Subject: Coconut harvesting robot for tall palms

Hello,

We supply coconut growers who can no longer find enough climbers, and falls are the reason. We want a tree-climbing coconut harvesting robot that one operator works by radio from the ground. It goes up the palm, cuts the bunch stalks and lets the nuts drop. We expect to sell 50 a year.

The palms are up to 20 m high. Over the stretch to be climbed the trunks are 200 to 300 mm thick; they taper and are ringed with leaf scars. The robot should be at the crown within three minutes and must not wound the bark. Stalks are green, up to 30 mm thick, and are cut about 300 mm from the trunk's centre. Bunches hang all round the crown; setting the robot on a second time for the far side is acceptable.

One person carries it from palm to palm, so the target is 11 kg. A charge has to last two hours at an average draw of 65 W. The growers already own chargers for 22.2 V lithium packs, so please stay with that voltage. It will work in showers, dust and plant chaff.

If the power fails at the top, the robot must stay where it is, and a climber must be able to free it and let it down safely. We also want a stop button on the machine.

Parts and labour together should stay under 4,000 US dollars a robot. We assemble farm equipment in a small workshop, with two fitters, and can pay for one moulding tool, not more.

Please tell us what you would build.

Regards

# The design

**What the palm asks for**

I size the grip for more than the 11 kg target, because my piece-by-piece estimate is 12.98 kg, or 127 N. Twenty metres in three minutes is 0.11 m/s. The worst cases are holding that weight on a smooth trunk, passing a leaf scar without losing grip, holding the arm stretched out level, and closing a blade on a 30 mm stalk. Grip, tracks and arm must also hold with no current.

**Climbing without spikes or steps**

Two grippers that step up in turn would need 80 steps of 250 mm. Three minutes then leave 2.2 s for each step, with two grips to open and close, so continuous drive wins. Bare wheels would press on short patches of bark and drop into the scars. I choose two rubber tracks, 64 mm wide with 325 mm between axles, each 40° off the middle plane, and two 150 mm idlers behind the trunk.

The tracks' ribs are crowned at 300 mm radius, so thick and thin trunks both touch inside the belt's width. The drive wheel stands 14 mm back, so the belt ramps over scars.

Each 7 N m motor pulls 7 / 0.0518 = 135 N at the belt's cords. The pair gives 270 N against 127 N of weight. At 30 rpm the belt runs at 0.16 m/s. The worm gears hold the robot when current stops.

**A grip that gives way**

A screw actuator alone could close the clamp, but on a stiff linkage every scar would become a force peak. So the actuator turns a crank, the crank pushes two 400 N gas struts, and the struts push the clamp arm. On a 230 mm trunk they are 46 mm in, and yield over scars.

The struts act 123 mm from the arm's pivot and the idlers 219 mm, so the idlers press with 800 × 123 / 219 = 449 N. The two tracks then share 449 / cos 40° = 586 N. At a friction of 0.5 they hold 293 N, 2.3 times the weight. I estimate about twice the weight at 300 mm; that is to be tested.

The actuator needs 800 × 212 / 147 = 1150 N of its 1500 N there, and 800 × 216 / 137 = 1260 N at the end of its stroke. Its screw locks itself. As the palm tapers, the controller closes the clamp further. A light extension spring also ties the arm to one track; I count nothing for it.

The actuator sits above the crank's plane, so the upper skin takes about twice its force. That skin is 2 mm of 7075; the lower one is 1.5 mm of 6061.

**Cutting without kickback**

A disc saw is light, but it throws chaff and pushes back on a thin arm. A shear keeps its force between blade and counter jaw. Its gear motor gives 17 N m; a 12-tooth pinion on a sector cut as from 60 teeth makes 85 N m, about 80 after losses. A 30 mm stalk lies some 53 mm from the pivot, so the blade presses with 80 / 0.053 = 1500 N.

Motor and blade pivot both stand on the steel jaw, so the wrist never feels this torque. Jaw and blade are hardened 420 stainless, 2.8 mm thick. A disc spring keeps them together as they wear.

**An arm from one set of drives**

A fixed cutter would reach one bearing only. The arm has a swing, a shoulder, an elbow and a wrist, with 365 mm and 308 mm between its level axes. It folds for the climb.

Precision reducers would suit, but the price rules them out, and most need a brake. Swing, shoulder and elbow share a worm motor size, a 17-tooth pinion, a 77-tooth gear pattern and two 6803 bearings.

- **Shoulder:** 4 × 77 / 17 = 18 N m, rated 17 after losses. The worst held load is estimated at 15.9 N m.
- **Swing and elbow:** 1.8 × 77 / 17 = 8.2 N m, rated 7.7. The elbow's worst held load is estimated at 6.1 N m.
- **Wrist:** 0.8 × 50 / 17 = 2.4 N m, rated 2.1, for an estimated need of 1.1.

The shoulder's teeth carry 17 / 0.0385 = 442 N, so the gears and pinions of these three joints are 42CrMo4 with hardened teeth. To win back mass, the gears have hollow spindles and thin spokes. The swing's bearings stand 23 mm apart, and 17 N m puts about 740 N on each.

The upper link is a 25 mm square aluminium tube with 1 mm walls. The forearm is a nylon shell that also houses the wrist's drive.

**Fifty a year and one mould**

The single mould goes to the track belt, which no stock belt replaces: ribs outside, drive lugs inside, and two bought corded bands moulded in. Covers, wheels, rollers and forearm shells are printed in PA12 powder. This needs no tools and allows 1.1 mm cover walls, but openings must let the powder out, and bearing seats are bored afterwards.

The frame is sawn 6063 tube, 15 and 20 mm square with two 60 × 20 mm beams, welded and powder-coated. Most bolts that cross a thin tube pass through turned sleeves, so that they don't crush it. Plates are cut by laser. Motors, actuator, struts, idlers, bearings and battery are bought.

**Power and cables**

The robot turns back down at a fifth of the charge, so two hours at 65 W take 65 × 2 / 0.8 = 163 Wh, and 163 / 0.8 = 203 Wh if a pack that has lost a fifth with age is still to last. A 6 Ah pack holds 133 Wh and would last some 1.6 h. I choose 22.2 V and 10 Ah, twelve cells of 5 Ah, which hold 222 Wh and add about 0.33 kg. The pack sits low in the body, beside one main board and a vision computer with the radio. The board's screws are short, so that they end before the pack behind them. The drives have a 15 A fuse, the wrist and shear their own 7.5 A fuse and the logic a 3 A one, so a short in the wrist's or shear's supply leaves tracks, clamp and radio working. The stop button opens the drive relay; the clamp stays shut.

A 17 mm bundle hangs 600 mm free to follow the swing and ends in a clip at the shoulder. From there an 8 mm cable runs through the upper link. Lip seals close the three large joints, and foam seals the electronics bay.

**Building and mending it**

The welded frame comes first, then the swing drive. Each belt is laid round its loose wheels, pushed on with them, and tensioned by a screw from below. Clamp, tray, arm and covers follow; the clamp arm, struts and spring go on last. Dowels locate the arm's main joints, and a plug parts the cable at the elbow. Four motor leads have alike plugs, so they are labelled and each axis is jogged before the covers close.

**Check against the brief**

- **11 kg:** missed; about 12.98 kg by estimate. Steel gears and the shear's motor are the price of durable teeth and a strong cut. I see no cheap way to shed 1.98 kg, so the buyer must be asked before release: may one person carry this, plus a second hold on the trunk?
- **20 m in three minutes:** met by calculation; 20 / 0.163 = 123 s at 30 rpm, or some 133 s as the 24 V motors run on 22.2 V.
- **Trunks of 200 to 300 mm:** the clamp's travel covers them, as it closes on 200 to 350 mm; the grip on wet bark is to be tested. Above 260 mm the light spring must be parked by hand.
- **Bark:** only rubber and polyurethane press on it; marks are to be tested.
- **30 mm stalks:** they fit the open jaw; cutting them with 1500 N is to be tested.
- **Cut 300 mm out:** inside the arm's reach of about 0.84 m; which bearings one setting covers is to be tested.
- **Two hours at 65 W:** met by calculation. Down to a fifth of the charge, a new pack gives 222 × 0.8 / 65 = 2.7 h, and one that has lost a fifth with age 2.2 h. The larger pack adds to a mass that is over in any case.
- **22.2 V:** met; six pairs of 3.7 V cells in series.
- **Showers, dust and chaff:** to be tested.
- **Power failure:** worms and screw hold it. A climber clips a line to the welded eye, winds the clamp open by hand and lets the robot down; to be tested.
- **Stop button:** met; it sits on the upper cover and cuts the power to all drives.
- **One operator by radio:** the computer has the link and the forearm a camera. The range up to the crown is to be tested, and what the robot does when the link drops has still to be worked out.
- **4,000 dollars:** not costed; parts and labour, with the second hold, have to be priced before release. Printed covers, shared joint drives and worm motors without brakes serve it.
- **50 a year, one mould:** the one mould is met, as only the belt needs it; whether two fitters can build a robot a week is to be tested.

Two weak spots remain. The shoulder has only about 6% in hand, and that on an estimated load, so its strength isn't shown: the built arm must be weighed, and made lighter or given a stronger shoulder motor if the margin goes. A stall at its 30 N m peak puts 1300 N on each swing bearing, so the operator mustn't drive the arm into the crown. That motor also needs a current limit, not in the model yet, which keeps the load within the bearings' static rating. There is also no safety line during normal work: the grip is all that holds the robot, and its fall could kill. That need is missed: before release the robot must get a second hold on the trunk that doesn't depend on the clamp and still lets it drive down; that hold on wet bark, its marks, its release by a climber and the clamp's grip under the added mass have to be tested. How this hold follows the taper and passes the leaf scars has still to be worked out, and the model doesn't have it yet. Nobody on the ground may stand under the palm while the robot is up there, as the nuts fall too.

design.py (build123d, millimetres) builds the pieces and their assembly, and ends with product, the parts list, where each made piece names the folder of its shop programs. Its other words: bodies: what moves as one, the first standing still; joins: how the copies of a body hold; joints: a tree, each at 0 in the pose drawn; stops: copies that meet at the end of a range; loops: pins that close a linkage; couples: gears, screws, belts and cables; springs: their two ends; cables: drawn only; order: each copy with the way it comes from, and how far; show: about six seconds of the product at work; stands: false if it is held, hung or bolted down; mounted: what a wall, door or bench holds; yearly: how many are made in a year; spec: the ratings, loads, sizes and flows of such a product; drives: what moves each axis; tools: tool points with their payload. Part 1 of 5:

FILE: design.py
"""A tracked robot that climbs a coconut palm and cuts the stalks with a shear on a folding arm."""
import math

from build123d import *


# ---------------------------------------------------------------- sizes
# The trunk's axis is the z axis, and heights count from the lower track axle. A track has its own
# coordinates: n out from the trunk, t across the belt toward the body.
TRUNK_D, TRUNK_H, CLIMBED, BOLE = 230, 1300, 350, (202, 30)  # the palm is shortened; BOLE is its foot's radius and height
STALK_D, STALK_SLOPE, STALK_CUT, NUT_D = 16, 35, (309, 51, 1204), 110  # the cut: radius, bearing and height
VEE = 40  # each track stands this far off the middle plane
NEAR, FAR = SIDES = (-1, 1)
WALL, SKIN, COVER_WALL, PLATE, TUBE_WALL, BAR_WALL, TUBE_R = 1.6, 1.1, 1.2, 3, 1.5, 1, 1  # SKIN and COVER_WALL: the body's and the joints' covers, which carry nothing
CLEAR = {3: 3.4, 4: 4.5, 5: 5.5, 6: 6.6, 8: 8.2}  # clearance holes
PITCH = {3: 0.5, 4: 0.7, 5: 0.8, 6: 1, 8: 1.25, 12: 1.75}
PILOT = {2.2: 1.7, 2.9: 2.3, 3.5: 2.7, 4.2: 3.3}  # holes for thread-forming screws
BEARINGS = {"6901": (12, 24, 6, 15.8), "608": (8, 22, 7, 13.2), "6803": (17, 26, 5, 19.9), "6801": (12, 21, 5, 14.9)}
PRINT_PRESS = 0.08  # a bearing's interference in nylon
RELIEF = 0.4  # the depth of seams and sunk fields
BOND = 0.1  # the play of a sleeve that is bonded into its hole

# tracks
WHEEL_R, WHEEL_GAP, WHEEL_T, TAIL_RIM = 50, 325, (-51, 17), 2.2
BELT_W, BELT_MID, BELT_THICK, RIB_H, RIBS, POCKETS = 64, -16, 2.5, 5, 30, 10
LUG_W, LUG_H, BAND, CORD_LINE = 12, 6.5, (25, 2), 1.8  # BAND: a corded band beside the lugs; on its cords' line ten lugs go once round a wheel
CROWN_R = 300  # the ribs are crowned, so that trunks of 180 to 350 mm touch between t = 13 and t = -37
SQUEEZE = 0.5  # the ribs and tyres are pressed this far into the bark
WHEEL_N = math.sqrt((TRUNK_D / 2 - SQUEEZE + CROWN_R) ** 2 - BELT_MID**2) - CROWN_R + RIB_H + BELT_THICK + WHEEL_R
DRIVE_N = WHEEL_N + 14  # the drive wheel stands back, so that the belt ramps over leaf scars and the flange stays 6 mm off a 350 mm trunk
FLANGE_D, FLANGE_T, FLANGE_BORE, FLANGE_HOLE_R, FLANGE_HOLES = 130, WALL, 60, 44, 12
HUB_T, HUB_FLANGE_T, HUB_SCREW_R = (-40, -22), -36, 16
SPINDLE_BEARINGS, SPINDLE_W, SPINDLE_R, SPINDLE_FLANGE_T, SPINDLE_WAIST = (-22, 13), BEARINGS["6901"][2], 14.5, 16, (12.3, -15, 11)
TAIL_BEARINGS, TAIL_END = (-48, 10), 47
SHAFT_D, SHAFT_END, KEY, KEYS = 12, 74, 4, ((-31, 14), (59, 20))  # keys: middle and length
TRACK_MOTOR_H, TRACK_MOTOR_HOLES = 40, (40, 20)
ROLLER_R, ROLLER_Z, PIN_D, PIN_T = 26.5, (92, 162, 232), 8, (-61, 43)  # the rollers reach from their pins in the beam to the belt
ROLLER_N = WHEEL_N - WHEEL_R + ROLLER_R
NARROW_T, CLIP_T = -8, 0.7  # outer face of the narrow rollers
PIN_GROOVES, ANCHOR_T = (WHEEL_T[0] - 1, NARROW_T - 1, 40), -59

# frame
BEAM_N, BEAM_T, BEAM_Z = (142, 202), (20, 40), (-32, 355)
BEAM_WINDOWS, WINDOW_N = ((26, 84), (100, 166), (210, 252), (266, 294)), (158, 196)
SIGHT_SLOT = (18, 28, 8)  # in the beam's back, over the tensioner: height, length, width
TUBE, STAY = 20, 15
FRAME_T = BEAM_T[1] + TUBE / 2
HORN_N, HORN_Z = (140, 322), 177
POST_N, POST_TOP, TIE_Z, CROSS_N = 247, 435, 262, 152
BRACE_SLOPE, BRACE_RISE = 45, 50
BAR_T, BAR_BOLTS, BAR_HOLES = (-203, 83), ((-4, -4), (4, 4)), (-190, -127, 73)
CAP_H, CAP_LUG_N, TENSION = 8, 156, 16
RECOVERY_EYE = (28, 14, 22)  # across, its hole, and how far it stands from the top tube
SHIELD_SCREW_Z, COVER_SCREW_Z = (215, 345), (285, 345)

# clamp
DECK_TOP, DECK_T, DECK_GAP, PIVOT_TUBE_L = HORN_Z, 2.5, 30, 27.6  # a pivot's tube and two bush flanges leave 0.4 of end play
DECK_Z = DECK_TOP - 2 * DECK_T - DECK_GAP
CLAMP_H, SPACER_D = 25, 12
CLAMP_Z = DECK_Z + DECK_T + DECK_GAP / 2
HORN_BOLT_N = {NEAR: (165, 222), FAR: (165, 276)}
OUTRIGGER_X, OUTRIGGER_Y, OUTRIGGER_BOLT_X, OUTRIGGER_BEND_R, OUTRIGGER_END = (34, 166), 221, (45, 130), 60, 9
CRANK_PIVOT, CRANK_PUSH, CRANK_PULL = (285, 144), (220, -68), (33, 214)
CRANK_SKINS, CRANK_RECESS, CUP_D, CUP_SPIGOT, TUBE_SEAT, BUSH_D, STUD_SEAT = (1.5, 2), 12, 25, 23, 18, 14, 10  # skins: lower, upper
ACTUATOR_Z, ACTUATOR_ANGLE, ACTUATOR_IN, ACTUATOR_OUT, ACTUATOR_STROKE = 196, 22.5, 230, 108, 125
EYE, PIN_COLLAR, PIN_FLATS = 20, 9, (13, 6)  # flats for a spanner: across, high
IDLER_D, IDLER_W, IDLER_Y, IDLER_Z, IDLER_SPACER = 150, 30, -25, (62, 342), 16
ARM_CORNER_Y, ARM_START_Y, ARM_BENDS, ARM_BEND_R = 70, -25, (42, -56), 75  # the tail is bent back, so that the struts keep their leverage on thick trunks
ARM_TO_PIVOT, ARM_TO_TAIL, ARM_TAIL, ARM_END = 198, 50, 89, 14
HOOK_Y, HOOK_BAR_Y, HOOK_BOLT_Y, HOOK_Z = -185, (-195, 30), -10, 180
SPRING_D, SPRING_WIRE, SPRING_COILS, SPRING_FREE, SPRING_TENSION = 17, 1.25, 99, 148, 2  # SPRING_TENSION: its initial tension in newtons
STRUT_L, STRUT_TUBE, STRUT_RISE, WASHER_T = 385, 212, 11, 1.6
TRAY_HOLES = ((206, -81), (256, 76), (213, 100))

# covers and what they hold
FRONT_X, BACK_X, HALF_W, COVER_T = 147, 339, 132, 50
LOWER_Z, STEP_Z, NOTCH_Z, EAR_Z = (-52, 140), 70, 130, 175
UPPER_Z, ROOF_X, ROOF_BACK_Z, SHIELD_Z = (217, 378), (205, 236), 320, (198, 360)
UPPER_FLAT = ((262, 100), (339, 86))  # the flat of the upper cover's side
STOP_Z, SWITCH_Z, GAUGE_Z, GAUGE = 288, 250, 288, (52, 7)
TRAY_X, TRAY_TOP, TRAY_HALF = 228, 130, 74
SEAL, COLLAR_H, FOAM_T = (2.2, 4), 8, 4  # the foam round the tray, as pressed; the collar round its cables, and the foam in it
BACK_SCREWS, SPOT, SIDE_SCREW = ((-45, -8), (45, -8)), 0.8, (182, 110)
BATTERY, BATTERY_Z, BATTERY_SCREW_Y = (48, 136, 78), -40, 74
BOARD, BOARD_Z, BOARD_LIFT = (140, 110, 1.6), 62, 6
BOARD_HOLES = [(x, y) for x in (-65, 65) for y in (-50, 50)]
PLUGS = {"battery": (-56, -30), "near track": (-30, -44), "far track": (-13, -44), "clamp": (4, -44), "swing": (21, -44), "shoulder": (38, -44), "arm": (60, -20),
         "panel": (-45, 45), "gauge": (-29, 45), "computer": (45, 45)}
COMPUTER_Z, COMPUTER_HOLES = 80, [(x, y) for x in (-39, 19) for y in (-24.5, 24.5)]

# The swing, shoulder and elbow share their drive; z = 0 is the motor's face, and the output is at +z.
MODULE, GEAR_TEETH, PINION_TEETH = 1, 77, 17
CENTRES = MODULE * (GEAR_TEETH + PINION_TEETH) / 2
GEAR_Z, PINION_Z, BOSS_D, BOSS_TOP = (7, 13), (6, 14), 35, 20
LIP_SEAL, LIP_SEAL_Z = (42, 4), 15  # a 35 x 42 x 4 shaft seal runs on each boss, in a raised collar of its lid
OUTPUT_HOLES = [(x, y) for x in (-10.5, 10.5) for y in (-7.5, 7.5)]
DOWEL, DOWELS, DOWEL_OUT = 4, [(-12, 0), (12, 0)], 6  # two dowels locate each link, and take its torque should its screws slip
DOWEL_TIGHT, DOWEL_PLAY, DOWEL_DRILL, DOWEL_IN = 0.03, 0.02, 3.8, 6.5
STEEL_TIGHT = 0.015  # a dowel's interference in a gear's steel boss
PAIR_PLAY = 0.1  # in the holes that slip over a pair of dowels: room for the scatter of their spacing
JOINT_BEARINGS, SLEEVE_END, SLEEVE_SCREW_R, SPIGOT_D = (-2, -25), -31.5, 18.5, 30
MOTOR_BOSS, PILOT_PLAY = 13, 0.04  # motor and sleeve stand in two seats that are bored together
MOTOR_HOLES = [(x, y) for x in (-35, 13) for y in (-15, 15)]
MOTOR_SHAFT, FLAT = 8, 1  # FLAT: the depth of a motor shaft's flat
LID_TOP, TUB_DEPTH, EAR_SEAT, GEAR_ROOM = 18, 40, 6, 43.5
# the plate's thickness, where the pinion stands, which way the motor's nose points, and the three cover screws
BASE = {"plate": 3, "pinion": 25, "nose": 90, "ears": ((24, 42.5), (-15, -45), (18, -66))}
SHOULDER = {"plate": 4, "pinion": 75, "nose": 150, "ears": ((50, -30), (-29, 38), (72, 33))}
ELBOW = {"plate": 4, "pinion": 180, "nose": -90, "ears": ((-78, 8), (-36, -34), (39, -27))}

# arm
SWING_X, SWING_POSE, SHOULDER_AHEAD, SHOULDER_ASIDE, SHOULDER_Z = 260, 10, 56, 94, 503
LINK, LINK_L, LINK_POSE, LINK_ENDS = 25, 365, 27, (22, 381.5)
LINK_BOLTS, SOCKET_END = ((48, 6.5), (84, -6.5)), 96
PLUG_L, PLUG_W, PLUG_LIP, CHANNEL = 33, 22.7, 2, (8.5, -1.5)  # the block in the link's root, its lip, and its channel's width and floor
BUNDLE_D, ARM_CABLE, BUNDLE_CLIP, CLIP_REACH, CLIP_SEAT = 17, 8, (74, -7), 15, 21  # the clip's screw on the shoulder's lid
FOOT_W, FOOT_T, BEND_R = 60, SHOULDER["plate"], 4
HUB_R, HUB_SEAT, HUB_TOP, HUB_BORE, CAP_GROOVE = 33, 16, 23, 37, 4
# forearm: x along it from the elbow, z out from the upper link's middle plane
FORE_FAR, FORE_SPLIT, FORE_NEAR, FORE_FLOOR, DRIVE_BOX_Z = 33, 57, 74, 45, 15.5
ELBOW_HUB_D, ELBOW_HUB_TOP, HUB_FLOOR, HUB_PLATE = 42, 68, 4, 2
FORE_SCREWS, POD_SCREWS = ((-55, 71), (-11, 53), (44, 79), (73, 70.5), (100, 51), (124, 90), (186, 54), (269, 89)), ((216, 82), (234, 88))
BOX_SCREWS = ((141, 1), (216, 1), (243, 1))
HATCH, HATCH_SCREWS = (40, 54, 38, 34), ((-13, 11), (13, -11))
WRIST, WRIST_POSE, WRIST_TEETH, IDLER_TEETH, WRIST_TRAIN, WRIST_LEAN = (298, 76), 20, 50, 28, 208, 10  # pinion and idler lie toward WRIST_TRAIN; the motor leans by WRIST_LEAN
WRIST_GEAR_Z, WRIST_WEB, IDLER_WEB, WRIST_BEARINGS, WRIST_SCREW_R = (59, 65), 1.5, 1.2, (69, 76), 11
WRIST_FACE = WRIST_GEAR_Z[1] - WRIST_WEB  # the shear's pad reaches into the wrist gear, and is screwed to its spokes
PAD_D, PAD_CORE, PAD_BOSS = 30, 16, 6  # the pad's diameter, the depth of its hollow, and the bosses for its screws
WRIST_MOTOR_Z, WRIST_PLATE, WRIST_SHAFT, WRIST_BOSS_D, WRIST_BACKLASH, IDLER_PIN = 53.5, 2, 6, 10, 0.2, (51, 71)
WRIST_MOTOR_HOLES, WRIST_EARS = [(x, y) for x in (-24, 9) for y in (-9, 9)], ((-20, -21), (6, -21), (-36, 17))
DRIVER_AT, DRIVER_HOLES, DRIVER_Z = (179, 11.3), ((-25, 0), (25, 0)), 22.5
WRIST_DRIVER_AT, WRIST_DRIVER_HOLES = (153, 48), ((0, -12), (0, 12))
POD_Z, GRILLE, CAMERA_AT, POD_LID_SCREWS = (57, 84), (243, 128), (271, 171), ((230, 176), (258, 112))
# shear: x along it from the wrist, z square to the blade
SHEAR_Z, SHEAR_ROLL, SHEAR_PINION_X, SHEAR_LEAN = 25, 35, 68, -6
SHEAR_MODULE, SHEAR_TEETH, SECTOR_TEETH, SHEAR_SHIFT, SHEAR_BACKLASH, BLADE_OPEN = 1.5, 12, 60, 0.3, 0.15, 40
SHEAR_TOPPED = 0.2  # the pinion's tips are turned down by this, which leaves a land of 0.5 modules
JAW_Z, SHEAR_CAN = 21, (36, -13, 12)  # half the gear head's size; the motor behind it: across, from, to
STEEL, BLADE_EDGE, BEVEL = 2.8, ((4, -19), (74, -39)), 16  # STEEL: jaw and blade, ground on both faces from 3 mm sheet
SECTOR_T, SECTOR_HUB, SECTOR_AIM, SECTOR_STEP_R, SECTOR_FILLET, PIVOT_D = 11.8, 4, 180 + SHEAR_LEAN, 25, 1, 10  # the shut sector's +X points to the pinion
SHEAR_PIN, DRIVE_PIN, TAIL_R, SENSOR_R, SENSOR_D = 6, (31, -28), (13, 6.5), 20, 4  # the drive pin's radius and angle on the sector; the blade's tail at pivot and pin
SHEAR_PILOT, SHEAR_SCREW_R, SHEAR_OUTPUT = 25, 17.5, 18  # the face of a size 42 gear head: a 25 mm pilot, four M4 and a dowel on a 35 mm circle
GUIDE_HOLES, GUIDE_STEP, GUIDE_H = ((60, -50), (99, -34)), 3, 5.4
SHEAR_SCREWS = [(x, side * y) for x, y in ((-4, 21), (62, 24.2)) for side in SIDES]


# ---------------------------------------------------------------- places
def polar(r, degrees, about=(0, 0)):
    return about[0] + r * math.cos(math.radians(degrees)), about[1] + r * math.sin(math.radians(degrees))


def ring(r, count, start=0):
    return [polar(r, start + 360 * k / count) for k in range(count)]


def moved(points, by, degrees=0):
    c, s = polar(1, degrees)
    return [(by[0] + p[0] * c - p[1] * s, by[1] + p[0] * s + p[1] * c, *p[2:]) for p in points]


def plan(side, n, t):
    """x and y of a place in a track's coordinates."""
    c, s = polar(1, VEE)
    return n * c + t * s, side * (n * s - t * c)


def both_sides(half):
    return [(x, -y, *r) for x, y, *r in half] + half[::-1]


ROOT, FLIP = Pos(0, 0, CLIMBED), Rot(180, 0, 0)


def track(side, n, t, z):
    """X up, Z across the belt toward the body."""
    return ROOT * Plane((*plan(side, n, t), z), x_dir=(0, 0, 1), z_dir=(*plan(side, 0, 1), 0)).location


def upright(side, n, t, z):
    """X up, Y out from the trunk."""
    return track(side, n, t, z) * (FLIP if side == FAR else Pos())


def facing(side, n, t, z):
    """X up, Z out from the trunk."""
    return upright(side, n, t, z) * Rot(-90, 0, 0)


def level(point, z, degrees=0):
    return ROOT * Pos(*point, z) * Rot(0, 0, degrees)


def meshed(toward, wheel_angle, wheel_teeth, pinion_teeth):
    """The angle at which a pinion that stands in that direction has its teeth in the wheel's gaps."""
    return toward + 180 - (180 - (toward - wheel_angle) * wheel_teeth % 360) / pinion_teeth


def motor_holes(joint):
    return moved(MOTOR_HOLES, polar(CENTRES, joint["pinion"]), joint["nose"])


def sleeve_holes(joint):
    return ring(SLEEVE_SCREW_R, 4, joint["pinion"] + 45)


CRANK_TIP, STRUT_HEAD = moved([CRANK_PUSH, CRANK_PULL], CRANK_PIVOT)
ACTUATOR_BASE = polar(-ACTUATOR_IN - ACTUATOR_OUT, ACTUATOR_ANGLE, CRANK_TIP)
IDLER_X = (IDLER_W - IDLER_D) / 2 - math.sqrt(((TRUNK_D + IDLER_W) / 2 - SQUEEZE) ** 2 - IDLER_Y**2)
CARRIER_Y = IDLER_Y + IDLER_W / 2 + IDLER_SPACER + TUBE / 2
ARM_X = IDLER_X + (TUBE + CLAMP_H) / 2
ARM_PIVOT, TAIL_CORNER = (polar(run, 90 - ARM_BENDS[0], (ARM_X, ARM_CORNER_Y)) for run in (ARM_TO_PIVOT, ARM_TO_PIVOT + ARM_TO_TAIL))
STRUT_FOOT, TAIL_TIP = (polar(run, 90 - sum(ARM_BENDS), TAIL_CORNER) for run in (ARM_TAIL, ARM_TAIL + ARM_END))
STRUT_ANGLE = math.degrees(math.atan2(STRUT_FOOT[1] - STRUT_HEAD[1], STRUT_FOOT[0] - STRUT_HEAD[0]))
HORN_BOLTS = [plan(s, n, FRAME_T) for s in SIDES for n in HORN_BOLT_N[s]]
OUTRIGGER_CORNER, OUTRIGGER_BOLTS = (OUTRIGGER_X[1], OUTRIGGER_Y), [(x, OUTRIGGER_Y) for x in OUTRIGGER_BOLT_X]
OUTRIGGER_BEND = math.degrees(math.atan2(OUTRIGGER_Y - HORN_BOLTS[-1][1], HORN_BOLTS[-1][0] - OUTRIGGER_X[1]))
OUTRIGGER_TIP = polar(OUTRIGGER_END, -OUTRIGGER_BEND, HORN_BOLTS[-1])
ANCHOR = level(plan(NEAR, ROLLER_N, ANCHOR_T), ROLLER_Z[1])
SPRING_POSTS = (ANCHOR * Pos(0, 0, PIN_D / 2 + 1.5)).position, level((ARM_X, HOOK_Y), HOOK_Z).position
SPRING_WAY = (SPRING_POSTS[1] - SPRING_POSTS[0]).normalized()
SPRING_FROM, SPRING_TO = SPRING_POSTS[0] - SPRING_WAY * (2.05 + SPRING_WIRE / 2), SPRING_POSTS[1] + SPRING_WAY * (2.55 + SPRING_WIRE / 2)  # its loops lie behind an M4 and an M5 screw
SPRING_FITTED = (SPRING_TO - SPRING_FROM).length
WRIST_IDLER = polar(MODULE * (WRIST_TEETH + IDLER_TEETH) / 2, WRIST_TRAIN, WRIST)
WRIST_MOTOR = polar(MODULE * (IDLER_TEETH + PINION_TEETH) / 2, WRIST_TRAIN, WRIST_IDLER)
BLADE_PIVOT = polar(SHEAR_MODULE * (SHEAR_TEETH + SECTOR_TEETH) / 2, SHEAR_LEAN, (SHEAR_PINION_X, 0))
JAW_MOTOR = (SHEAR_PINION_X - BLADE_PIVOT[0], -BLADE_PIVOT[1])
FOOT_Y = POST_TOP + BOSS_TOP - SHOULDER_Z  # underside of the shoulder bracket's foot
FOOT_Z = BOSS_TOP + LINK / 2 - SHOULDER_ASIDE  # the swing axis, from the shoulder motor's face

BASE_FRAME = level((SWING_X, 0), POST_TOP)
SHOULDER_FRAME = level((SWING_X, 0), SHOULDER_Z, SWING_POSE) * Rot(90, 0, 0) * Pos(-SHOULDER_AHEAD, 0, -FOOT_Z)
LINK_FRAME = SHOULDER_FRAME * Rot(0, 0, LINK_POSE) * Pos(-LINK_L, 0, BOSS_TOP + LINK / 2)  # also the folded forearm's
ELBOW_FRAME = LINK_FRAME * Pos(0, 0, LINK / 2)
WRIST_FRAME = LINK_FRAME * Pos(*WRIST) * Rot(0, 0, WRIST_POSE)
SHEAR_FRAME = WRIST_FRAME * Pos(0, 0, SHEAR_Z) * Rot(SHEAR_ROLL, 0, 0)
JAW_FRAME = SHEAR_FRAME * Pos(*BLADE_PIVOT, JAW_Z)
SECTOR_FRAME = JAW_FRAME * Pos(0, 0, 2 * STEEL) * Rot(0, 0, SECTOR_AIM)
JOINTS = [(BASE_FRAME, BASE, SWING_POSE), (SHOULDER_FRAME, SHOULDER, LINK_POSE), (ELBOW_FRAME, ELBOW, 0)]
ACTUATOR_FRAME = level(ACTUATOR_BASE, ACTUATOR_Z, ACTUATOR_ANGLE)
BOARD_PLANE = Plane((TRAY_X + WALL + BOARD_LIFT, 0, BOARD_Z), x_dir=(0, 1, 0), z_dir=(1, 0, 0))
COMPUTER_PLANE = Plane((TRAY_X - BOARD_LIFT, 0, COMPUTER_Z), x_dir=(0, -1, 0), z_dir=(-1, 0, 0))
BATTERY_FACE = Plane((TRAY_X - BATTERY[0], 0, BATTERY_Z + BATTERY[2] / 2), x_dir=(0, -1, 0), z_dir=(-1, 0, 0))
BACK_FACE = Plane((BACK_X, 0, 0), x_dir=(0, 1, 0), z_dir=(1, 0, 0))
CHARGE_PLANE = Plane((275, HALF_W, 45), x_dir=(-1, 0, 0), z_dir=(0, 1, 0))
FLAT_WAY = (Vector(UPPER_FLAT[1]) - Vector(UPPER_FLAT[0])).normalized()
PANEL = Plane(Vector(UPPER_FLAT[0]) + FLAT_WAY * 30, x_dir=-FLAT_WAY, z_dir=(-FLAT_WAY.Y, FLAT_WAY.X, 0))  # Y up
HATCH_PLANE = Plane((HATCH[0], FORE_FLOOR, HATCH[1]), x_dir=(1, 0, 0), z_dir=(0, -1, 0))
WRIST_PAD = Plane(Rot(-SHEAR_ROLL, 0, 0) * Pos(0, 0, WRIST_FACE - SHEAR_Z))


def in_body(place):
    """A place of the product as a plane in the coordinates of the frame's covers."""
    return Plane(ROOT.inverse() * place)


# ---------------------------------------------------------------- features
def corners(points):
    """For each corner (x, y, radius) of an outline: where its arc starts, its middle and its end."""
    out = []
    for before, here, after in zip(points[-1:] + points[:-1], points, points[1:] + points[:1]):
        p, r = Vector(*here[:2]), here[2] if len(here) > 2 else 0
        a, b = (Vector(*before[:2]) - p).normalized(), (Vector(*after[:2]) - p).normalized()
        half = math.acos(max(-1, min(1, a.dot(b)))) / 2
        out.append((p + a * (r / math.tan(half)), p + (a + b).normalized() * (r / math.sin(half) - r), p + b * (r / math.tan(half))) if r else (p, p, p))
    return out


def shrunk(points, by):
    """An outline's points, with every edge moved inward."""
    turn = math.copysign(1, sum(a[0] * b[1] - a[1] * b[0] for a, b in zip(points, points[1:] + points[:1])))
    out = []
    for before, here, after in zip(points[-1:] + points[:-1], points, points[1:] + points[:1]):
        p, r = Vector(*here[:2]), here[2] if len(here) > 2 else 0
        a, b = (p - Vector(*before[:2])).normalized(), (Vector(*after[:2]) - p).normalized()
        p += Vector(-a.Y - b.Y, a.X + b.X) * (turn * by / (1 + a.dot(b)))
        out.append((p.X, p.Y, r and max(r - by * turn * math.copysign(1, a.cross(b).Z), 0)))
    return out


def outline(points, inset=0):
    """A sketch through points (x, y), or (x, y, radius) for a rounded corner."""
    ends, edges = corners(shrunk(list(points), inset)), []
    for (start, middle, end), (following, _, _) in zip(ends, ends[1:] + ends[:1]):
        if start != end:
            edges.append(Edge.make_three_point_arc(start, middle, end))
        if (following - end).length > 1e-6:
            edges.append(Edge.make_line(end, following))
    with BuildSketch(mode=Mode.PRIVATE) as sketch:
        make_face(edges)
    return sketch.sketch


def box_outline(x0, y0, x1, y1, r=0):
    return [(x0, y0, r), (x1, y0, r), (x1, y1, r), (x0, y1, r)]


def slab(sketch, z0, z1, mode=Mode.ADD, on=Plane.XY):
    """Extrudes a sketch, or an outline's points, between two heights above a plane."""
    sketch = outline(sketch) if isinstance(sketch, (list, tuple)) else sketch
    extrude(on.offset(z0) * sketch, amount=z1 - z0, dir=on.z_dir, mode=mode)


def posts(points, d, z0, z1, mode=Mode.ADD, on=Plane.XY):
    with Locations(*[on.location * Pos(x, y, (z0 + z1) / 2) for x, y in points]):
        Cylinder(d / 2, abs(z1 - z0), mode=mode)


def bores(points, d, z0, z1, on=Plane.XY):
    posts(points, d, z0, z1, Mode.SUBTRACT, on)


def turned(profile, mode=Mode.ADD):
    """Revolves points (radius, z) about Z."""
    revolve(Plane.XZ * outline(profile), Axis.Z, mode=mode)


def broken(profile):
    """A profile whose points (radius, z, chamfer) are replaced by the chamfer's two ends."""
    out = []
    for before, here, after in zip(profile[-1:] + profile[:-1], profile, profile[1:] + profile[:1]):
        for other in (before, after) if len(here) > 2 else (None,):
            k = here[2] / math.dist(here[:2], other[:2]) if other else 0
            out.append(tuple(h + k * (o - h) for h, o in zip(here[:2], (other or here)[:2])))
    return out


def box_tube(w, h, x0, x1, wall=TUBE_WALL):
    """Aluminium box tube along X, w across Y and h across Z."""
    slab(box_outline(-w / 2, -h / 2, w / 2, h / 2, TUBE_R), x0, x1, on=Plane.YZ)
    slab(box_outline(wall - w / 2, wall - h / 2, w / 2 - wall, h / 2 - wall), x0, x1, Mode.SUBTRACT, Plane.YZ)


def mitred_tube(size, length, start, end):
    """Square tube along X from 0 to length; a mitre moves the cut by its tangent times y."""
    box_tube(size, size, -size, length + size)
    a, b = (size * math.tan(math.radians(m)) for m in (start, end))
    slab([(-a, -size), (length - b, -size), (length + b, size), (a, size)], -size, size, Mode.INTERSECT)


def tooth_flank(module, teeth, shift=0, backlash=0.1):
    """Points (radius, half angle of the tooth) of a 20 degree involute, from root to tip."""
    pitch, pressure = module * teeth / 2, math.radians(20)
    base, root, tip = pitch * math.cos(pressure), pitch + module * (shift - 1.25), pitch + module * (shift + 1)
    involute = lambda r: math.sqrt(max(r * r / base**2 - 1, 0)) - math.acos(min(base / r, 1))
    half = (module * (math.pi / 2 + 2 * shift * math.tan(pressure)) - backlash) / (2 * pitch) + involute(pitch)
    low = max(root, base)
    return [(r, math.degrees(half - involute(r))) for r in ([root] if root < base else []) + [low + (tip - low) * k / 2 for k in range(3)]]


def gear(module, teeth, shift=0, backlash=0.1):
    """A spur gear's outline, with a tooth on +X."""
    flank, edges = tooth_flank(module, teeth, shift, backlash), []
    for k in range(teeth):
        up, down = ([polar(r, 360 * k / teeth + way * a) for r, a in flank] for way in (-1, 1))
        for side in (up, down):
            edges.append(Edge.make_three_point_arc(*side[-3:]))
            if len(side) > 3:
                edges.append(Edge.make_line(*side[:2]))
        edges += [Edge.make_line(up[-1], down[-1]), Edge.make_line(down[0], polar(flank[0][0], 360 * (k + 1) / teeth - flank[0][1]))]
    with BuildSketch(mode=Mode.PRIVATE) as sketch:
        make_face(edges)
    return sketch.sketch


def d_bore(shaft, play, z0, z1):
    """The bore for a motor's shaft with its flat."""
    r = (shaft + play) / 2
    with BuildSketch(mode=Mode.PRIVATE) as sketch:
        Circle(r)
        with Locations((2 * r - FLAT, 0)):
            Rectangle(2 * r, 2 * r, mode=Mode.SUBTRACT)
    slab(sketch.sketch, z0, z1, Mode.SUBTRACT)


def round_off(part, z, r):
    """Rounds the edges of the face that lies at that height."""
    fillet([e for e in part.edges() if abs(e.bounding_box().min.Z - z) + abs(e.bounding_box().max.Z - z) < 1e-3], r)


def seat(number, tight=0.02):
    """The radius of the seat that a bearing's outer ring is pressed into."""
    return (BEARINGS[number][1] - tight) / 2


def sleeve(bore, d, length, inner=0.3):
    return broken([(bore / 2, 0, inner), (d / 2, 0, 0.3), (d / 2, length, 0.3), (bore / 2, length, inner)])


def seam(a, b, z0, z1, on=Plane.XY):
    """A narrow groove from a to b."""
    slab(moved(box_outline(0, -0.4, math.dist(a, b), 0.4), a, math.degrees(math.atan2(b[1] - a[1], b[0] - a[0]))), z0, z1, Mode.SUBTRACT, on)


def spacer(profile):
    with BuildPart() as part:
        turned(profile)
    return part.part


def insert_holes(points, on):
    """Holes for M4 heat-set inserts, down from a plane."""
    bores(points, 5, -9, 0, on)


O = [(0, 0)]


# ---------------------------------------------------------------- frame
BEAM_MID = sum(BEAM_N) / 2
TRACK_MOTOR_BOLTS = [(x * TRACK_MOTOR_HOLES[0] / 2, y * TRACK_MOTOR_HOLES[1] / 2) for x in (-1, 1) for y in (-1, 1)]
BEAM_HOLES = [(moved(TRACK_MOTOR_BOLTS, (WHEEL_GAP, DRIVE_N - BEAM_MID)), CLEAR[5]), ([(WHEEL_GAP, DRIVE_N - BEAM_MID)], 18), ([(z, ROLLER_N - BEAM_MID) for z in ROLLER_Z], PIN_D + 0.05)]
BEAM_CUTS = [box_outline(low, WINDOW_N[0] - BEAM_MID, high, WINDOW_N[1] - BEAM_MID, 11) for low, high in BEAM_WINDOWS]
SLEEVE_D = {4: 8, 5: 8, 6: 10, 8: 12}  # the sleeve round a bolt through a tube
POST_L = POST_TOP - HORN_Z - TUBE
TIE_L = POST_N + TUBE / 2 - BEAM_N[1]
BRACE_L = BRACE_RISE / math.sin(math.radians(BRACE_SLOPE))
CROSS_L = {n: 2 * plan(FAR, n, FRAME_T + TUBE / 2)[1] for n in (CROSS_N, POST_N)}
POST_BOLTS = [(POST_L - TUBE / 2 + z, t) for t, z in BAR_BOLTS]


def sleeved_holes(points, bolt, size, entry=1):
    """Bolt holes through a tube. A sleeve goes in through the wall at +Z (or -Z), which locates it, and stands on the other."""
    bores(points, CLEAR[bolt], -size, size)
    bores(points, SLEEVE_D[bolt] + BOND, 0, entry * size)


def make_track_beam():
    with BuildPart() as beam:
        box_tube(BEAM_N[1] - BEAM_N[0], TUBE, *BEAM_Z)
        sleeved_holes(BEAM_HOLES[0][0], 5, TUBE)
        for points, d in BEAM_HOLES[1:]:
            bores(points, d, -TUBE, TUBE)
        for window in BEAM_CUTS:
            slab(window, -TUBE, TUBE, Mode.SUBTRACT)
        with BuildSketch(Plane.XZ.offset(BEAM_MID - BEAM_N[1])):
            with Locations((SIGHT_SLOT[0], 0)):
                SlotOverall(*SIGHT_SLOT[1:])
        extrude(amount=2 * TUBE_WALL, mode=Mode.SUBTRACT)
        with BuildSketch():  # the tail axle slides here to tension the belt
            with Locations((0, WHEEL_N - BEAM_MID)):
                SlotCenterToCenter(TENSION, SHAFT_D + 0.2)
        extrude(amount=TUBE, both=True, mode=Mode.SUBTRACT)
        bores([(z, 0) for z in SHIELD_SCREW_Z], PILOT[3.5], BEAM_MID - BEAM_N[0] - 3, BEAM_MID - BEAM_N[0], Plane.XZ)
    return beam.part


def horn(side):
    with BuildPart() as tube:
        box_tube(TUBE, TUBE, *HORN_N)
        sleeved_holes([(n, 0) for n in HORN_BOLT_N[side]], 6, TUBE, -1)
    return tube.part


def make_horn():
    return horn(NEAR)


def make_far_horn():
    return horn(FAR)


def post(bolts):
    """Z points out from the trunk."""
    with BuildPart() as tube:
        box_tube(TUBE, TUBE, 0, POST_L)
        bores([(z - HORN_Z - TUBE, 0) for z in COVER_SCREW_Z], PILOT[3.5], 0, TUBE)
        if bolts:
            sleeved_holes(bolts, 5, TUBE)
    return tube.part


def make_near_post():
    return post([(x, -y) for x, y in POST_BOLTS])


def make_far_post():
    return post([])


def make_tie():
    with BuildPart() as tie:
        box_tube(STAY, STAY, 0, TIE_L)
    return tie.part


def make_horn_brace():
    with BuildPart() as brace:
        mitred_tube(STAY, BRACE_L, -BRACE_SLOPE, 90 - BRACE_SLOPE)
    return brace.part


def cross_tube(n):
    with BuildPart() as tube:
        mitred_tube(STAY, CROSS_L[n], VEE, -VEE)
    return tube.part


def make_front_tube():
    return cross_tube(CROSS_N)


def make_top_tube():
    return cross_tube(POST_N)


def make_top_bar():
    """Along t; Z points out from the trunk and Y up."""
    with BuildPart() as bar:
        box_tube(TUBE, TUBE, *BAR_T, BAR_WALL)
        sleeved_holes(moved(BAR_BOLTS, (FRAME_T, 0)), 5, TUBE, -1)
        bores([(t, 0) for t in BAR_HOLES], CLEAR[5], -TUBE, TUBE)
    return bar.part


CRUSH_SLEEVE, HORN_SLEEVE, BOLT_SLEEVE = (sleeve(CLEAR[bolt], SLEEVE_D[bolt], TUBE - TUBE_WALL, 0.1) for bolt in (8, 6, 5))
BAR_SLEEVE, LINK_SLEEVE = sleeve(CLEAR[5], SLEEVE_D[5], TUBE - BAR_WALL, 0.1), sleeve(CLEAR[4], SLEEVE_D[4], LINK - BAR_WALL, 0.1)


def make_crush_sleeve():  # keeps the idler's axle from crushing its tube
    return spacer(CRUSH_SLEEVE)


def make_horn_sleeve():  # the same for the bolts of the clamp decks
    return spacer(HORN_SLEEVE)


def make_bolt_sleeve():  # the same in the track beams and the near post
    return spacer(BOLT_SLEEVE)


def make_bar_sleeve():  # the same in the top bar and the hook bar
    return spacer(BAR_SLEEVE)


def make_link_sleeve():  # the same in the upper link
    return spacer(LINK_SLEEVE)

def make_beam_cap():
    """Closes the beam's foot, and carries the jack screw and the lower cover's lug. Z is up, Y out from the trunk."""
    half, inside = (BEAM_N[1] - BEAM_N[0]) / 2, TUBE_WALL + 0.2
    with BuildPart() as cap:
        slab(box_outline(-TUBE / 2, -half, TUBE / 2, half, 1.5), -CAP_H, 0)
        slab(box_outline(inside - TUBE / 2, inside - half, TUBE / 2 - inside, half - inside, 1), 0, CAP_H)
        chamfer(cap.edges().group_by(Axis.Z)[-1], 0.8)
        axle = WHEEL_N - BEAM_MID
        slab(box_outline(inside + 2.5 - TUBE / 2, inside + 2.5 - half, TUBE / 2 - inside - 2.5, half - inside - 2.5, 1), 0, CAP_H, Mode.SUBTRACT)
        slab(box_outline(-6, axle + 9, 6, half - inside - 2.5, 1), WALL - CAP_H, 0, Mode.SUBTRACT)
        bores([(0, axle)], CLEAR[5], -CAP_H, 0)
        bores([(0, CAP_LUG_N - BEAM_MID)], 5, -CAP_H, 0)
    return cap.part


# ---------------------------------------------------------------- tracks
def lug(grow=0):
    """A drive lug's section, standing on the wheel's radius along +X."""
    return [(WHEEL_R + 1, -6 - 3 * grow), (WHEEL_R + 1, 6 + 3 * grow), (WHEEL_R - LUG_H - grow, 3.5 + 2 * grow, 1), (WHEEL_R - LUG_H - grow, -3.5 - 2 * grow, 1)]


# The belt runs round tail wheel, wide roller and drive wheel: X up from the tail axle, Y out from the trunk, and the radius.
BELT_WHEELS = [((0, 0), WHEEL_R), ((ROLLER_Z[2], ROLLER_N - WHEEL_N), ROLLER_R), ((WHEEL_GAP, DRIVE_N - WHEEL_N), WHEEL_R)]


def belt_runs():
    """For each wheel: its centre and radius, the directions in which the belt meets and leaves it, and the run to the next."""
    pairs = list(zip(BELT_WHEELS, BELT_WHEELS[1:] + BELT_WHEELS[:1]))
    leaves = [math.degrees(math.atan2(b[1] - a[1], b[0] - a[0]) - math.acos((r - s) / math.dist(a, b))) for (a, r), (b, s) in pairs]
    return [(a, r, leaves[k] - (leaves[k] - leaves[k - 1]) % 360, leaves[k], math.sqrt(math.dist(a, b) ** 2 - (r - s) ** 2)) for k, ((a, r), (b, s)) in enumerate(pairs)]


def belt_outline(out):
    """A sketch of the loop that lies so far outside the wheels."""
    runs, edges = belt_runs(), []
    for (centre, r, meets, leaves, _), (following, s, *_) in zip(runs, runs[1:] + runs[:1]):
        edges += [Edge.make_three_point_arc(*(polar(r + out, a, centre) for a in (meets, (meets + leaves) / 2, leaves))), Edge.make_line(polar(r + out, leaves, centre), polar(s + out, leaves, following))]
    with BuildSketch(mode=Mode.PRIVATE) as sketch:
        make_face(edges)
    return sketch.sketch


def belt_stations():
    """The wheel centre and the direction that each rib and lug stands on; the first lies on top of the drive wheel."""
    runs = belt_runs()[2:] + belt_runs()[:2]
    wraps = [math.radians(leaves - meets) * (r + CORD_LINE) for _, r, meets, leaves, _ in runs]
    length, out = sum(wraps) + sum(run[-1] for run in runs), []
    for k in range(RIBS):
        along = (math.radians(-runs[0][2] % 360) * (WHEEL_R + CORD_LINE) + k * length / RIBS) % length
        for (centre, r, meets, leaves, free), wrap in zip(runs, wraps):
            if 0 <= along < wrap + free:
                angle = meets + (leaves - meets) * min(along / wrap, 1)
                out.append((polar(max(along - wrap, 0), angle + 90, polar(r - WHEEL_R, angle, centre)), angle))
            along -= wrap + free
    return out


BAND_Z = (-BELT_W / 2, BELT_W / 2 - BAND[0])


def make_belt_cord():  # two take the belt's pull and run on the wheels; the lugs stand between them
    with BuildPart() as cord:
        with BuildSketch():
            add(belt_outline(BAND[1]))
            add(belt_outline(0), mode=Mode.SUBTRACT)
        extrude(amount=BAND[0])
    return cord.part


def make_track_belt():
    outside = WHEEL_R + BELT_THICK
    with BuildPart(mode=Mode.PRIVATE) as rib:
        slab([(outside - 0.3, -3.2), (outside + RIB_H + 0.5, -1.4), (outside + RIB_H + 0.5, 1.4), (outside - 0.3, 3.2)], -BELT_W / 2, BELT_W / 2)
        posts([(outside + RIB_H - CROWN_R, 0)], 2 * CROWN_R, -5, 5, Mode.INTERSECT, Plane.XZ)
    with BuildPart() as belt:
        with BuildSketch():
            add(belt_outline(BELT_THICK))
            add(belt_outline(0), mode=Mode.SUBTRACT)
        extrude(amount=BELT_W / 2, both=True)
        with Locations(*[Pos(*centre) * Rot(0, 0, angle) for centre, angle in belt_stations()]):
            add(rib.part)
        with BuildSketch():
            add([outline(moved(lug(), *station)) for station in belt_stations()])
        extrude(amount=LUG_W / 2, both=True)
        with Locations(*[(0, 0, z) for z in BAND_Z]):
            add(make_belt_cord(), mode=Mode.SUBTRACT)
    return belt.part


LUG_ROOM = (BELT_MID - LUG_W / 2 - 0.4, BELT_MID + LUG_W / 2 + 0.4)  # the grooves that guide the lugs


def make_drive_wheel():
    rim, band = WHEEL_R - WALL, WHEEL_R - LUG_H - 2.5
    with BuildPart() as wheel:
        turned([(rim, WHEEL_T[0]), (WHEEL_R, WHEEL_T[0]), (WHEEL_R, WHEEL_T[1]), (rim, WHEEL_T[1]), (rim, LUG_ROOM[1] + WALL), (band, LUG_ROOM[1] + WALL), (band, LUG_ROOM[0] - 1),
                (21, LUG_ROOM[0] - 1), (21, HUB_T[1] - 2), (11.2, HUB_T[1] - 2), (11.2, HUB_FLANGE_T), (21, HUB_FLANGE_T), (21, LUG_ROOM[0] - 4), (rim, LUG_ROOM[0] - 4)])
        turned(box_outline(band + 2, WHEEL_T[1] - WALL, rim + 0.5, WHEEL_T[1]))  # a ring and ribs under the rim
        for k in range(POCKETS):
            slab(moved(box_outline(band + 2.5, -0.6, rim + 0.5, 0.6), (0, 0), 360 * (k + 0.5) / POCKETS), LUG_ROOM[1] + 1, WHEEL_T[1] - 1)
        turned(box_outline(FLANGE_BORE / 2, WHEEL_T[0] - FLANGE_T, FLANGE_D / 2, WHEEL_T[0], 0.7))  # the flange, with a round rim
        with BuildSketch(Plane.XY.offset(LUG_ROOM[0])):  # pockets for the belt's lugs
            add([outline(moved(lug(0.8), (0, 0), 360 * k / POCKETS)) for k in range(POCKETS)])
        extrude(amount=LUG_ROOM[1] - LUG_ROOM[0], dir=(0, 0, 1), mode=Mode.SUBTRACT)
        for side in SIDES:  # the teeth between the pockets are cored
            bores(ring(band + 4.5, POCKETS, 180 / POCKETS + 4.5 * side), 5, LUG_ROOM[0], LUG_ROOM[1] + WALL)
        bores(ring(31, 8), 14, LUG_ROOM[0] - 4, LUG_ROOM[0])
        bores(ring(FLANGE_HOLE_R, FLANGE_HOLES), 5, WHEEL_T[0] - FLANGE_T, WHEEL_T[0])
        bores(ring(HUB_SCREW_R, 4), PILOT[4.2], HUB_FLANGE_T, HUB_T[1])
    return wheel.part


WHEEL_HUB = broken([(6.01, HUB_T[0], 0.4), (21, HUB_T[0], 0.4), (21, HUB_FLANGE_T), (11, HUB_FLANGE_T), (11, HUB_T[1] - 1, 0.5), (7.8, HUB_T[1] - 1), (7.8, HUB_T[1]), (6.01, HUB_T[1], 0.4)])
KEYWAY_TO = SHAFT_D / 2 + 1.8


def make_wheel_hub():
    with BuildPart() as hub:
        turned(WHEEL_HUB)
        slab(box_outline(0, -KEY / 2 - 0.01, KEYWAY_TO, KEY / 2 + 0.01), *HUB_T, Mode.SUBTRACT)  # DIN 6885 keyway
        bores(ring(HUB_SCREW_R, 4), CLEAR[4], HUB_T[0], HUB_FLANGE_T)
    return hub.part


SPINDLE_FLATS, SPINDLE_SEAT = box_outline(-30, -15.5, 30, 15.5), seat("6901", 0.016)
SPINDLE_HOUSING = broken([(SPINDLE_SEAT, SPINDLE_BEARINGS[0], 0.4), (SPINDLE_R, SPINDLE_BEARINGS[0], 0.4), (SPINDLE_R, SPINDLE_FLANGE_T), (27.5, SPINDLE_FLANGE_T, 0.4), (27.5, BEAM_T[0]), (SPINDLE_SEAT, BEAM_T[0], 0.4),
                          (SPINDLE_SEAT, SPINDLE_BEARINGS[1]), (10.7, SPINDLE_BEARINGS[1]), (10.7, SPINDLE_BEARINGS[0] + SPINDLE_W), (SPINDLE_SEAT, SPINDLE_BEARINGS[0] + SPINDLE_W)])


def make_spindle_housing():  # seats for two 6901 bearings
    with BuildPart() as housing:
        turned(SPINDLE_HOUSING)
        turned(box_outline(*SPINDLE_WAIST[:2], 20, SPINDLE_WAIST[2]), Mode.SUBTRACT)
        slab(SPINDLE_FLATS, SPINDLE_BEARINGS[0], BEAM_T[0], Mode.INTERSECT)
        bores(TRACK_MOTOR_BOLTS, CLEAR[5], SPINDLE_FLANGE_T, BEAM_T[0])
    return housing.part


SHAFT_START, SHAFT_COLLAR, END_THREAD = HUB_T[0] + 0.2, SPINDLE_BEARINGS[1] + SPINDLE_W, 10
DRIVE_SHAFT = broken([(0, SHAFT_START), (6, SHAFT_START, 0.5), (6, SHAFT_COLLAR), (7.8, SHAFT_COLLAR), (7.8, SHAFT_COLLAR + 3), (6, SHAFT_COLLAR + 3), (6, SHAFT_END, 0.5), (0, SHAFT_END)])


def end_hole(d, z, way, depth):
    """A tapped hole in the end of a turned piece, with the drill's run-on and point."""
    drill, bottom = (d - PITCH[d]) / 2, z + way * (depth + 3 * PITCH[d])
    turned([(0, z), (d / 2, z), (d / 2, z + way * depth), (drill, z + way * depth), (drill, bottom), (0, bottom + way * 0.6 * drill)], Mode.SUBTRACT)


def make_drive_shaft():
    with BuildPart() as shaft:
        turned(DRIVE_SHAFT)
        end_hole(5, SHAFT_START, 1, END_THREAD)
        with BuildSketch(Plane.YZ.offset(SHAFT_D / 2 - 2.5)):  # DIN 6885 keyways
            for middle, length in KEYS:
                with Locations((0, middle)):
                    SlotOverall(length, KEY, rotation=90)
        extrude(amount=KEY, mode=Mode.SUBTRACT)
    return shaft.part


def make_tail_wheel():
    """A drum with a web at each end and spokes between them, which carry the rim across its whole width."""
    rim, groove, bore, (outer, inner) = WHEEL_R - TAIL_RIM, WHEEL_R - LUG_H - 1, seat("6801", PRINT_PRESS), TAIL_BEARINGS
    with BuildPart() as wheel:
        turned([(0, WHEEL_T[0]), (WHEEL_R, WHEEL_T[0]), (WHEEL_R, LUG_ROOM[0]), (groove, LUG_ROOM[0]), (groove, LUG_ROOM[1]), (WHEEL_R, LUG_ROOM[1]), (WHEEL_R, WHEEL_T[1]), (rim, WHEEL_T[1]), (rim, inner + 5), (0, inner + 5)])
        with BuildPart(mode=Mode.SUBTRACT):
            turned([(rim, inner + 5 - WALL), (rim, LUG_ROOM[1] + WALL), (groove - WALL, LUG_ROOM[1] + WALL), (groove - WALL, LUG_ROOM[0] - WALL), (rim, LUG_ROOM[0] - WALL), (rim, WHEEL_T[0] + WALL),
                    (13.5, WHEEL_T[0] + WALL), (13.5, outer + 6), (11, outer + 9), (11, inner - 4), (13.5, inner - 1), (13.5, inner + 5 - WALL)])
            for k in range(6):  # spokes
                slab(moved(box_outline(0, -0.6, WHEEL_R, 0.6), (0, 0), 60 * k + 30), *WHEEL_T, Mode.SUBTRACT)
        bores(ring(28, 6), 14, *WHEEL_T)
        bores(ring(30, 6), 25, inner + 5 - WALL, WHEEL_T[1])  # wider in the inner web
        turned([(0, WHEEL_T[0]), (11, WHEEL_T[0]), (bore, WHEEL_T[0] + 0.5), (bore, outer + 5), (9.3, outer + 5), (9.3, inner), (bore, inner), (bore, inner + 4.5), (11, inner + 5), (0, inner + 5)], Mode.SUBTRACT)  # seats for 6801 bearings
    return wheel.part


TAIL_START, TAIL_THREAD = TAIL_BEARINGS[0] + 0.1, 38.5
TAIL_AXLE = broken([(0, TAIL_START), (6, TAIL_START, 0.5), (6, TAIL_BEARINGS[1] + 5), (7.3, TAIL_BEARINGS[1] + 5), (7.3, BEAM_T[0] - 3), (10.8, BEAM_T[0] - 3), (10.8, BEAM_T[0]), (6, BEAM_T[0]), (6, TAIL_END, 1.1), (0, TAIL_END)])


def make_tail_axle():
    with BuildPart() as axle:
        turned(TAIL_AXLE)
        end_hole(5, TAIL_START, 1, END_THREAD)
        bores([(0, sum(BEAM_T) / 2)], 5, -SHAFT_D, SHAFT_D, Plane.YZ)  # tapped for the jack screw
    return axle.part


AXLE_BLOCK_L = TUBE - 2 * TUBE_WALL - 0.3
AXLE_BLOCK = sleeve(SHAFT_D + 0.2, 21, AXLE_BLOCK_L)


def make_axle_block():  # slides in the beam with the tail axle, and backs the walls under its collar and nut
    with BuildPart() as block:
        turned(AXLE_BLOCK)
        bores([(0, AXLE_BLOCK_L / 2)], CLEAR[5], -TUBE, TUBE, Plane.YZ)
    return block.part


SPINDLE_SPACER, TAIL_SPACER = sleeve(12.2, 15.5, SPINDLE_BEARINGS[1] - SPINDLE_BEARINGS[0] - SPINDLE_W), sleeve(12.2, 14.8, TAIL_BEARINGS[1] - TAIL_BEARINGS[0] - 5)


def make_spindle_spacer():  # between the inner rings
    return spacer(SPINDLE_SPACER)


def make_tail_spacer():  # between the inner rings
    return spacer(TAIL_SPACER)


ROLLER_END, ROLLER_BORE, ROLLER_HUB, ROLLER_WEB, ROLLER_RIB = BEAM_T[0] - 0.3, PIN_D + 0.2, 12, 5, 1.2
DRUMS = ((NARROW_T, WHEEL_T[1]), (WHEEL_T[0], 2 * BELT_MID - NARROW_T))  # the lugs pass between them
ROLLER_RING, LUG_RING = 3, 9  # depth of the rings under the rim; those beside the lugs also carry the belt's middle


def roller(drums):
    """Ribbed drums on one hub. The inner drum has its web in the middle, the outer one at its face; each open end has a ring under the rim."""
    start, rim = drums[-1][0], ROLLER_R - WALL
    with BuildPart() as part:
        for (low, high), web in zip(drums, (ROLLER_WEB, WHEEL_T[0])):
            turned(broken([(rim, low), (ROLLER_R, low, 0.5), (ROLLER_R, high, 0.5), (rim, high)]))
            posts(O, 2 * rim + 1, web, web + ROLLER_RIB)
            for z in {low, high - ROLLER_RIB} - {web}:
                turned(box_outline(rim - (LUG_RING if abs(z - BELT_MID) < LUG_W else ROLLER_RING), z, rim + 0.5, z + ROLLER_RIB))
            for k in range(3):
                slab(moved(box_outline(1 - ROLLER_R, -0.5, ROLLER_R - 1, 0.5), (0, 0), 60 * k), low + 0.5, high - 0.5)
        posts(O, ROLLER_HUB, start, ROLLER_END)
        bores(O, ROLLER_BORE, start, ROLLER_END)
    return part.part


def make_narrow_roller():
    return roller(DRUMS[:1])


def make_wide_roller():
    return roller(DRUMS)


def clip_groove(z):
    """The groove for a DIN 6799 clip of size 6."""
    turned(box_outline(3, z, 6, z + CLIP_T + 0.05), Mode.SUBTRACT)


ROLLER_PIN = broken([(0, PIN_T[0]), (PIN_D / 2, PIN_T[0], 0.5), (PIN_D / 2, PIN_T[1], 0.5), (0, PIN_T[1])])


ANCHOR_PIN = [(r, z + (ANCHOR_T - 5 - PIN_T[0]) * (z < 0)) for r, z in ROLLER_PIN]


def make_anchor_pin():
    """A longer roller pin, tapped M4 across for the screw that the spring hooks on."""
    with BuildPart() as pin:
        turned(ANCHOR_PIN)
        for z in PIN_GROOVES[1:]:
            clip_groove(z)
        bores([(0, ANCHOR_T)], 4, -PIN_D, PIN_D, Plane.YZ)
    return pin.part


def roller_pin(grooves):
    with BuildPart() as pin:
        turned(ROLLER_PIN)
        for z in grooves:
            clip_groove(z)
    return pin.part


def make_roller_pin():
    return roller_pin(PIN_GROOVES[1:])


def make_wide_pin():
    """Of steel, and ungrooved where it is bent: the wide roller may take a track's whole load."""
    return roller_pin(PIN_GROOVES[::2])


# ---------------------------------------------------------------- clamp
DECK_EDGE = BEAM_T[1] + 1.5
DECK_OUTLINE = [(*plan(NEAR, CROSS_N, DECK_EDGE), 5), (*plan(NEAR, 233, DECK_EDGE), 5), (*plan(NEAR, 233, 64), 8), (214, -40, 40), (312, 152, 17), (258, 166, 30), (176, 233, 25), (OUTRIGGER_BOLT_X[0], OUTRIGGER_Y + 19, 60),
                (ARM_PIVOT[0] - 13, ARM_PIVOT[1] + 11, 11), (ARM_PIVOT[0] - 13, ARM_PIVOT[1] - 11, 11), (OUTRIGGER_BOLT_X[0], OUTRIGGER_Y - 19, 60), (152, 209, 15), (*plan(FAR, 252, DECK_EDGE), 6), (*plan(FAR, CROSS_N, DECK_EDGE), 5)]
DECK_WINDOWS = [[(155, -42, 6), (190, -42, 6), (272, 130, 6), (155, 50, 6)], [(177, 202, 6), (223, 150, 6), (234, 161, 6), (187, 208, 4)],
                box_outline(OUTRIGGER_BOLT_X[0] + 14, OUTRIGGER_Y - 6, OUTRIGGER_BOLT_X[1] - 14, OUTRIGGER_Y + 7, 6), [(171, -66, 4), (194, -70, 4), (190, -90, 4)]]
DECK_HOLES = [([*HORN_BOLTS, *OUTRIGGER_BOLTS], CLEAR[6]), ([CRANK_PIVOT, ARM_PIVOT, ACTUATOR_BASE], CLEAR[8]), (TRAY_HOLES, 5.4)]  # the last take M4 clinch nuts


def make_clamp_deck():
    with BuildPart() as deck:
        slab(DECK_OUTLINE, 0, DECK_T)
        for window in DECK_WINDOWS:
            slab(window, 0, DECK_T, Mode.SUBTRACT)
        for points, d in DECK_HOLES:
            bores(points, d, 0, DECK_T)
    return deck.part


OUTRIGGER_HOLES = [*OUTRIGGER_BOLTS, HORN_BOLTS[-1]]


def make_outrigger():
    """A box tube between the decks, on three of their spacers: it leads the clamp arm's twist and lift into the far horn."""
    with BuildPart() as tube:
        with BuildLine():
            FilletPolyline((OUTRIGGER_X[0], OUTRIGGER_Y), OUTRIGGER_CORNER, OUTRIGGER_TIP, radius=OUTRIGGER_BEND_R)
        with BuildSketch(Plane.YZ.offset(OUTRIGGER_X[0])):
            with Locations((OUTRIGGER_Y, 0)):
                RectangleRounded(TUBE, DECK_GAP, TUBE_R)
                Rectangle(TUBE - 2 * TUBE_WALL, DECK_GAP - 2 * TUBE_WALL, mode=Mode.SUBTRACT)
        sweep()
        bores(OUTRIGGER_HOLES, SPACER_D, -DECK_GAP, DECK_GAP)
    return tube.part


DECK_SPACER, IDLER_SLEEVE, STUD_SLEEVE = sleeve(CLEAR[8], SPACER_D - 0.05, DECK_GAP), sleeve(CLEAR[8], SPACER_D - 0.05, IDLER_SPACER), sleeve(6, 9.95, CLAMP_H)


def make_deck_spacer():  # also the journal of the crank and the clamp arm
    return spacer(DECK_SPACER)


def make_idler_spacer():
    return spacer(IDLER_SLEEVE)


def make_stud_sleeve():  # tapped M6 for the ball studs of both struts
    return spacer(STUD_SLEEVE)


CRANK_OUTLINE = [(-20, -19, 16), (214, -93, 12), (257, -75, 13), (97, 43, 14), (59, 228, 14), (14, 236, 14)]
WINDOW_TIP_R = 4  # the actuator's force passes round this end of the push arm's window, which is rounded against cracks
CRANK_WINDOWS = [[(38, -14, 2), (192, -57, WINDOW_TIP_R), (83, 25, 3)], [(25, 10, 2), (67, 39, 3), (38, 174, 1.5)]]


CORE_Z = (CRANK_SKINS[0] - CLAMP_H / 2, CLAMP_H / 2 - CRANK_SKINS[1])  # z = 0 is the crank's middle plane
CORE_RIBS, CORE_LAND, CRANK_SEAM = [((0, 0), (32, -2)), ((31, -3), (94, 46)), (CRANK_PULL, (36, 231))], 5, 186


def crank_skin(thick):
    """The crank is a closed box: two skins bonded to a rim, as the actuator pushes above its plane."""
    slab(CRANK_OUTLINE, 0, thick)
    for window in CRANK_WINDOWS:
        slab(window, 0, thick, Mode.SUBTRACT)
    bores(O, TUBE_SEAT, 0, thick)
    bores([CRANK_PULL], STUD_SEAT + 0.2, 0, thick)


def make_lower_skin():
    with BuildPart() as skin:
        crank_skin(CRANK_SKINS[0])
        with BuildSketch():  # the cup bears on this slot's inner end
            with Locations(Pos(*CRANK_PUSH) * Rot(0, 0, ACTUATOR_ANGLE) * Pos(1, 0)):
                SlotCenterToCenter(2, CUP_SPIGOT)
        extrude(amount=CRANK_SKINS[0], mode=Mode.SUBTRACT)
    return skin.part


def make_upper_skin():
    with BuildPart() as skin:
        crank_skin(CRANK_SKINS[1])
        bores([CRANK_PUSH], CLEAR[8], 0, CRANK_SKINS[1])
    return skin.part


def make_crank_rim():
    low, high = CORE_Z
    with BuildPart() as rim:
        slab(CRANK_OUTLINE, low, high)
        slab(outline(CRANK_OUTLINE, WALL), low + WALL, high - WALL, Mode.SUBTRACT)
        slab(outline(CRANK_OUTLINE, CORE_LAND), low, high, Mode.SUBTRACT)
        for a, b in CORE_RIBS:
            slab(moved(box_outline(0, -1, math.dist(a, b), 1), a, math.degrees(math.atan2(b[1] - a[1], b[0] - a[0]))), low, high)
        for point, d in (((0, 0), TUBE_SEAT), (CRANK_PULL, STUD_SEAT), (CRANK_PUSH, CUP_D)):
            posts([point], d + 4, low, high)
            bores([point], d + 0.3, low, high)
        edge = Vector(CRANK_OUTLINE[1][:2]) - Vector(CRANK_OUTLINE[0][:2])
        seam((CRANK_SEAM, low), (CRANK_SEAM, high), -RELIEF, 1, Plane(CRANK_OUTLINE[0][:2], x_dir=edge, z_dir=(edge.Y, -edge.X)))
    return rim.part


CRANK_TUBE, CUP_BORE = sleeve(BUSH_D, TUBE_SEAT - 0.15, PIVOT_TUBE_L), 20  # the cup takes a 13 mm socket spanner
CRANK_CUP = broken([(CLEAR[8] / 2, CRANK_RECESS - CLAMP_H / 2), (CUP_BORE / 2, CRANK_RECESS - CLAMP_H / 2), (CUP_BORE / 2, -CLAMP_H / 2), (CUP_SPIGOT / 2 - 0.08, -CLAMP_H / 2, 0.3), (CUP_SPIGOT / 2 - 0.08, CORE_Z[0]),
                    (CUP_D / 2, CORE_Z[0]), (CUP_D / 2, CORE_Z[1], 0.4), (CLEAR[8] / 2, CORE_Z[1])])


def make_crank_tube():  # seat of the 12 x 14 flanged bushes in crank and clamp arm
    return spacer(CRANK_TUBE)


def make_crank_cup():  # ties the actuator's pin to both skins, and hides its nut
    return spacer(CRANK_CUP)


PIN_GRIP = {"base": DECK_TOP - DECK_Z, "tip": DECK_TOP - CLAMP_Z + CLAMP_H / 2 - CRANK_RECESS + WASHER_T}
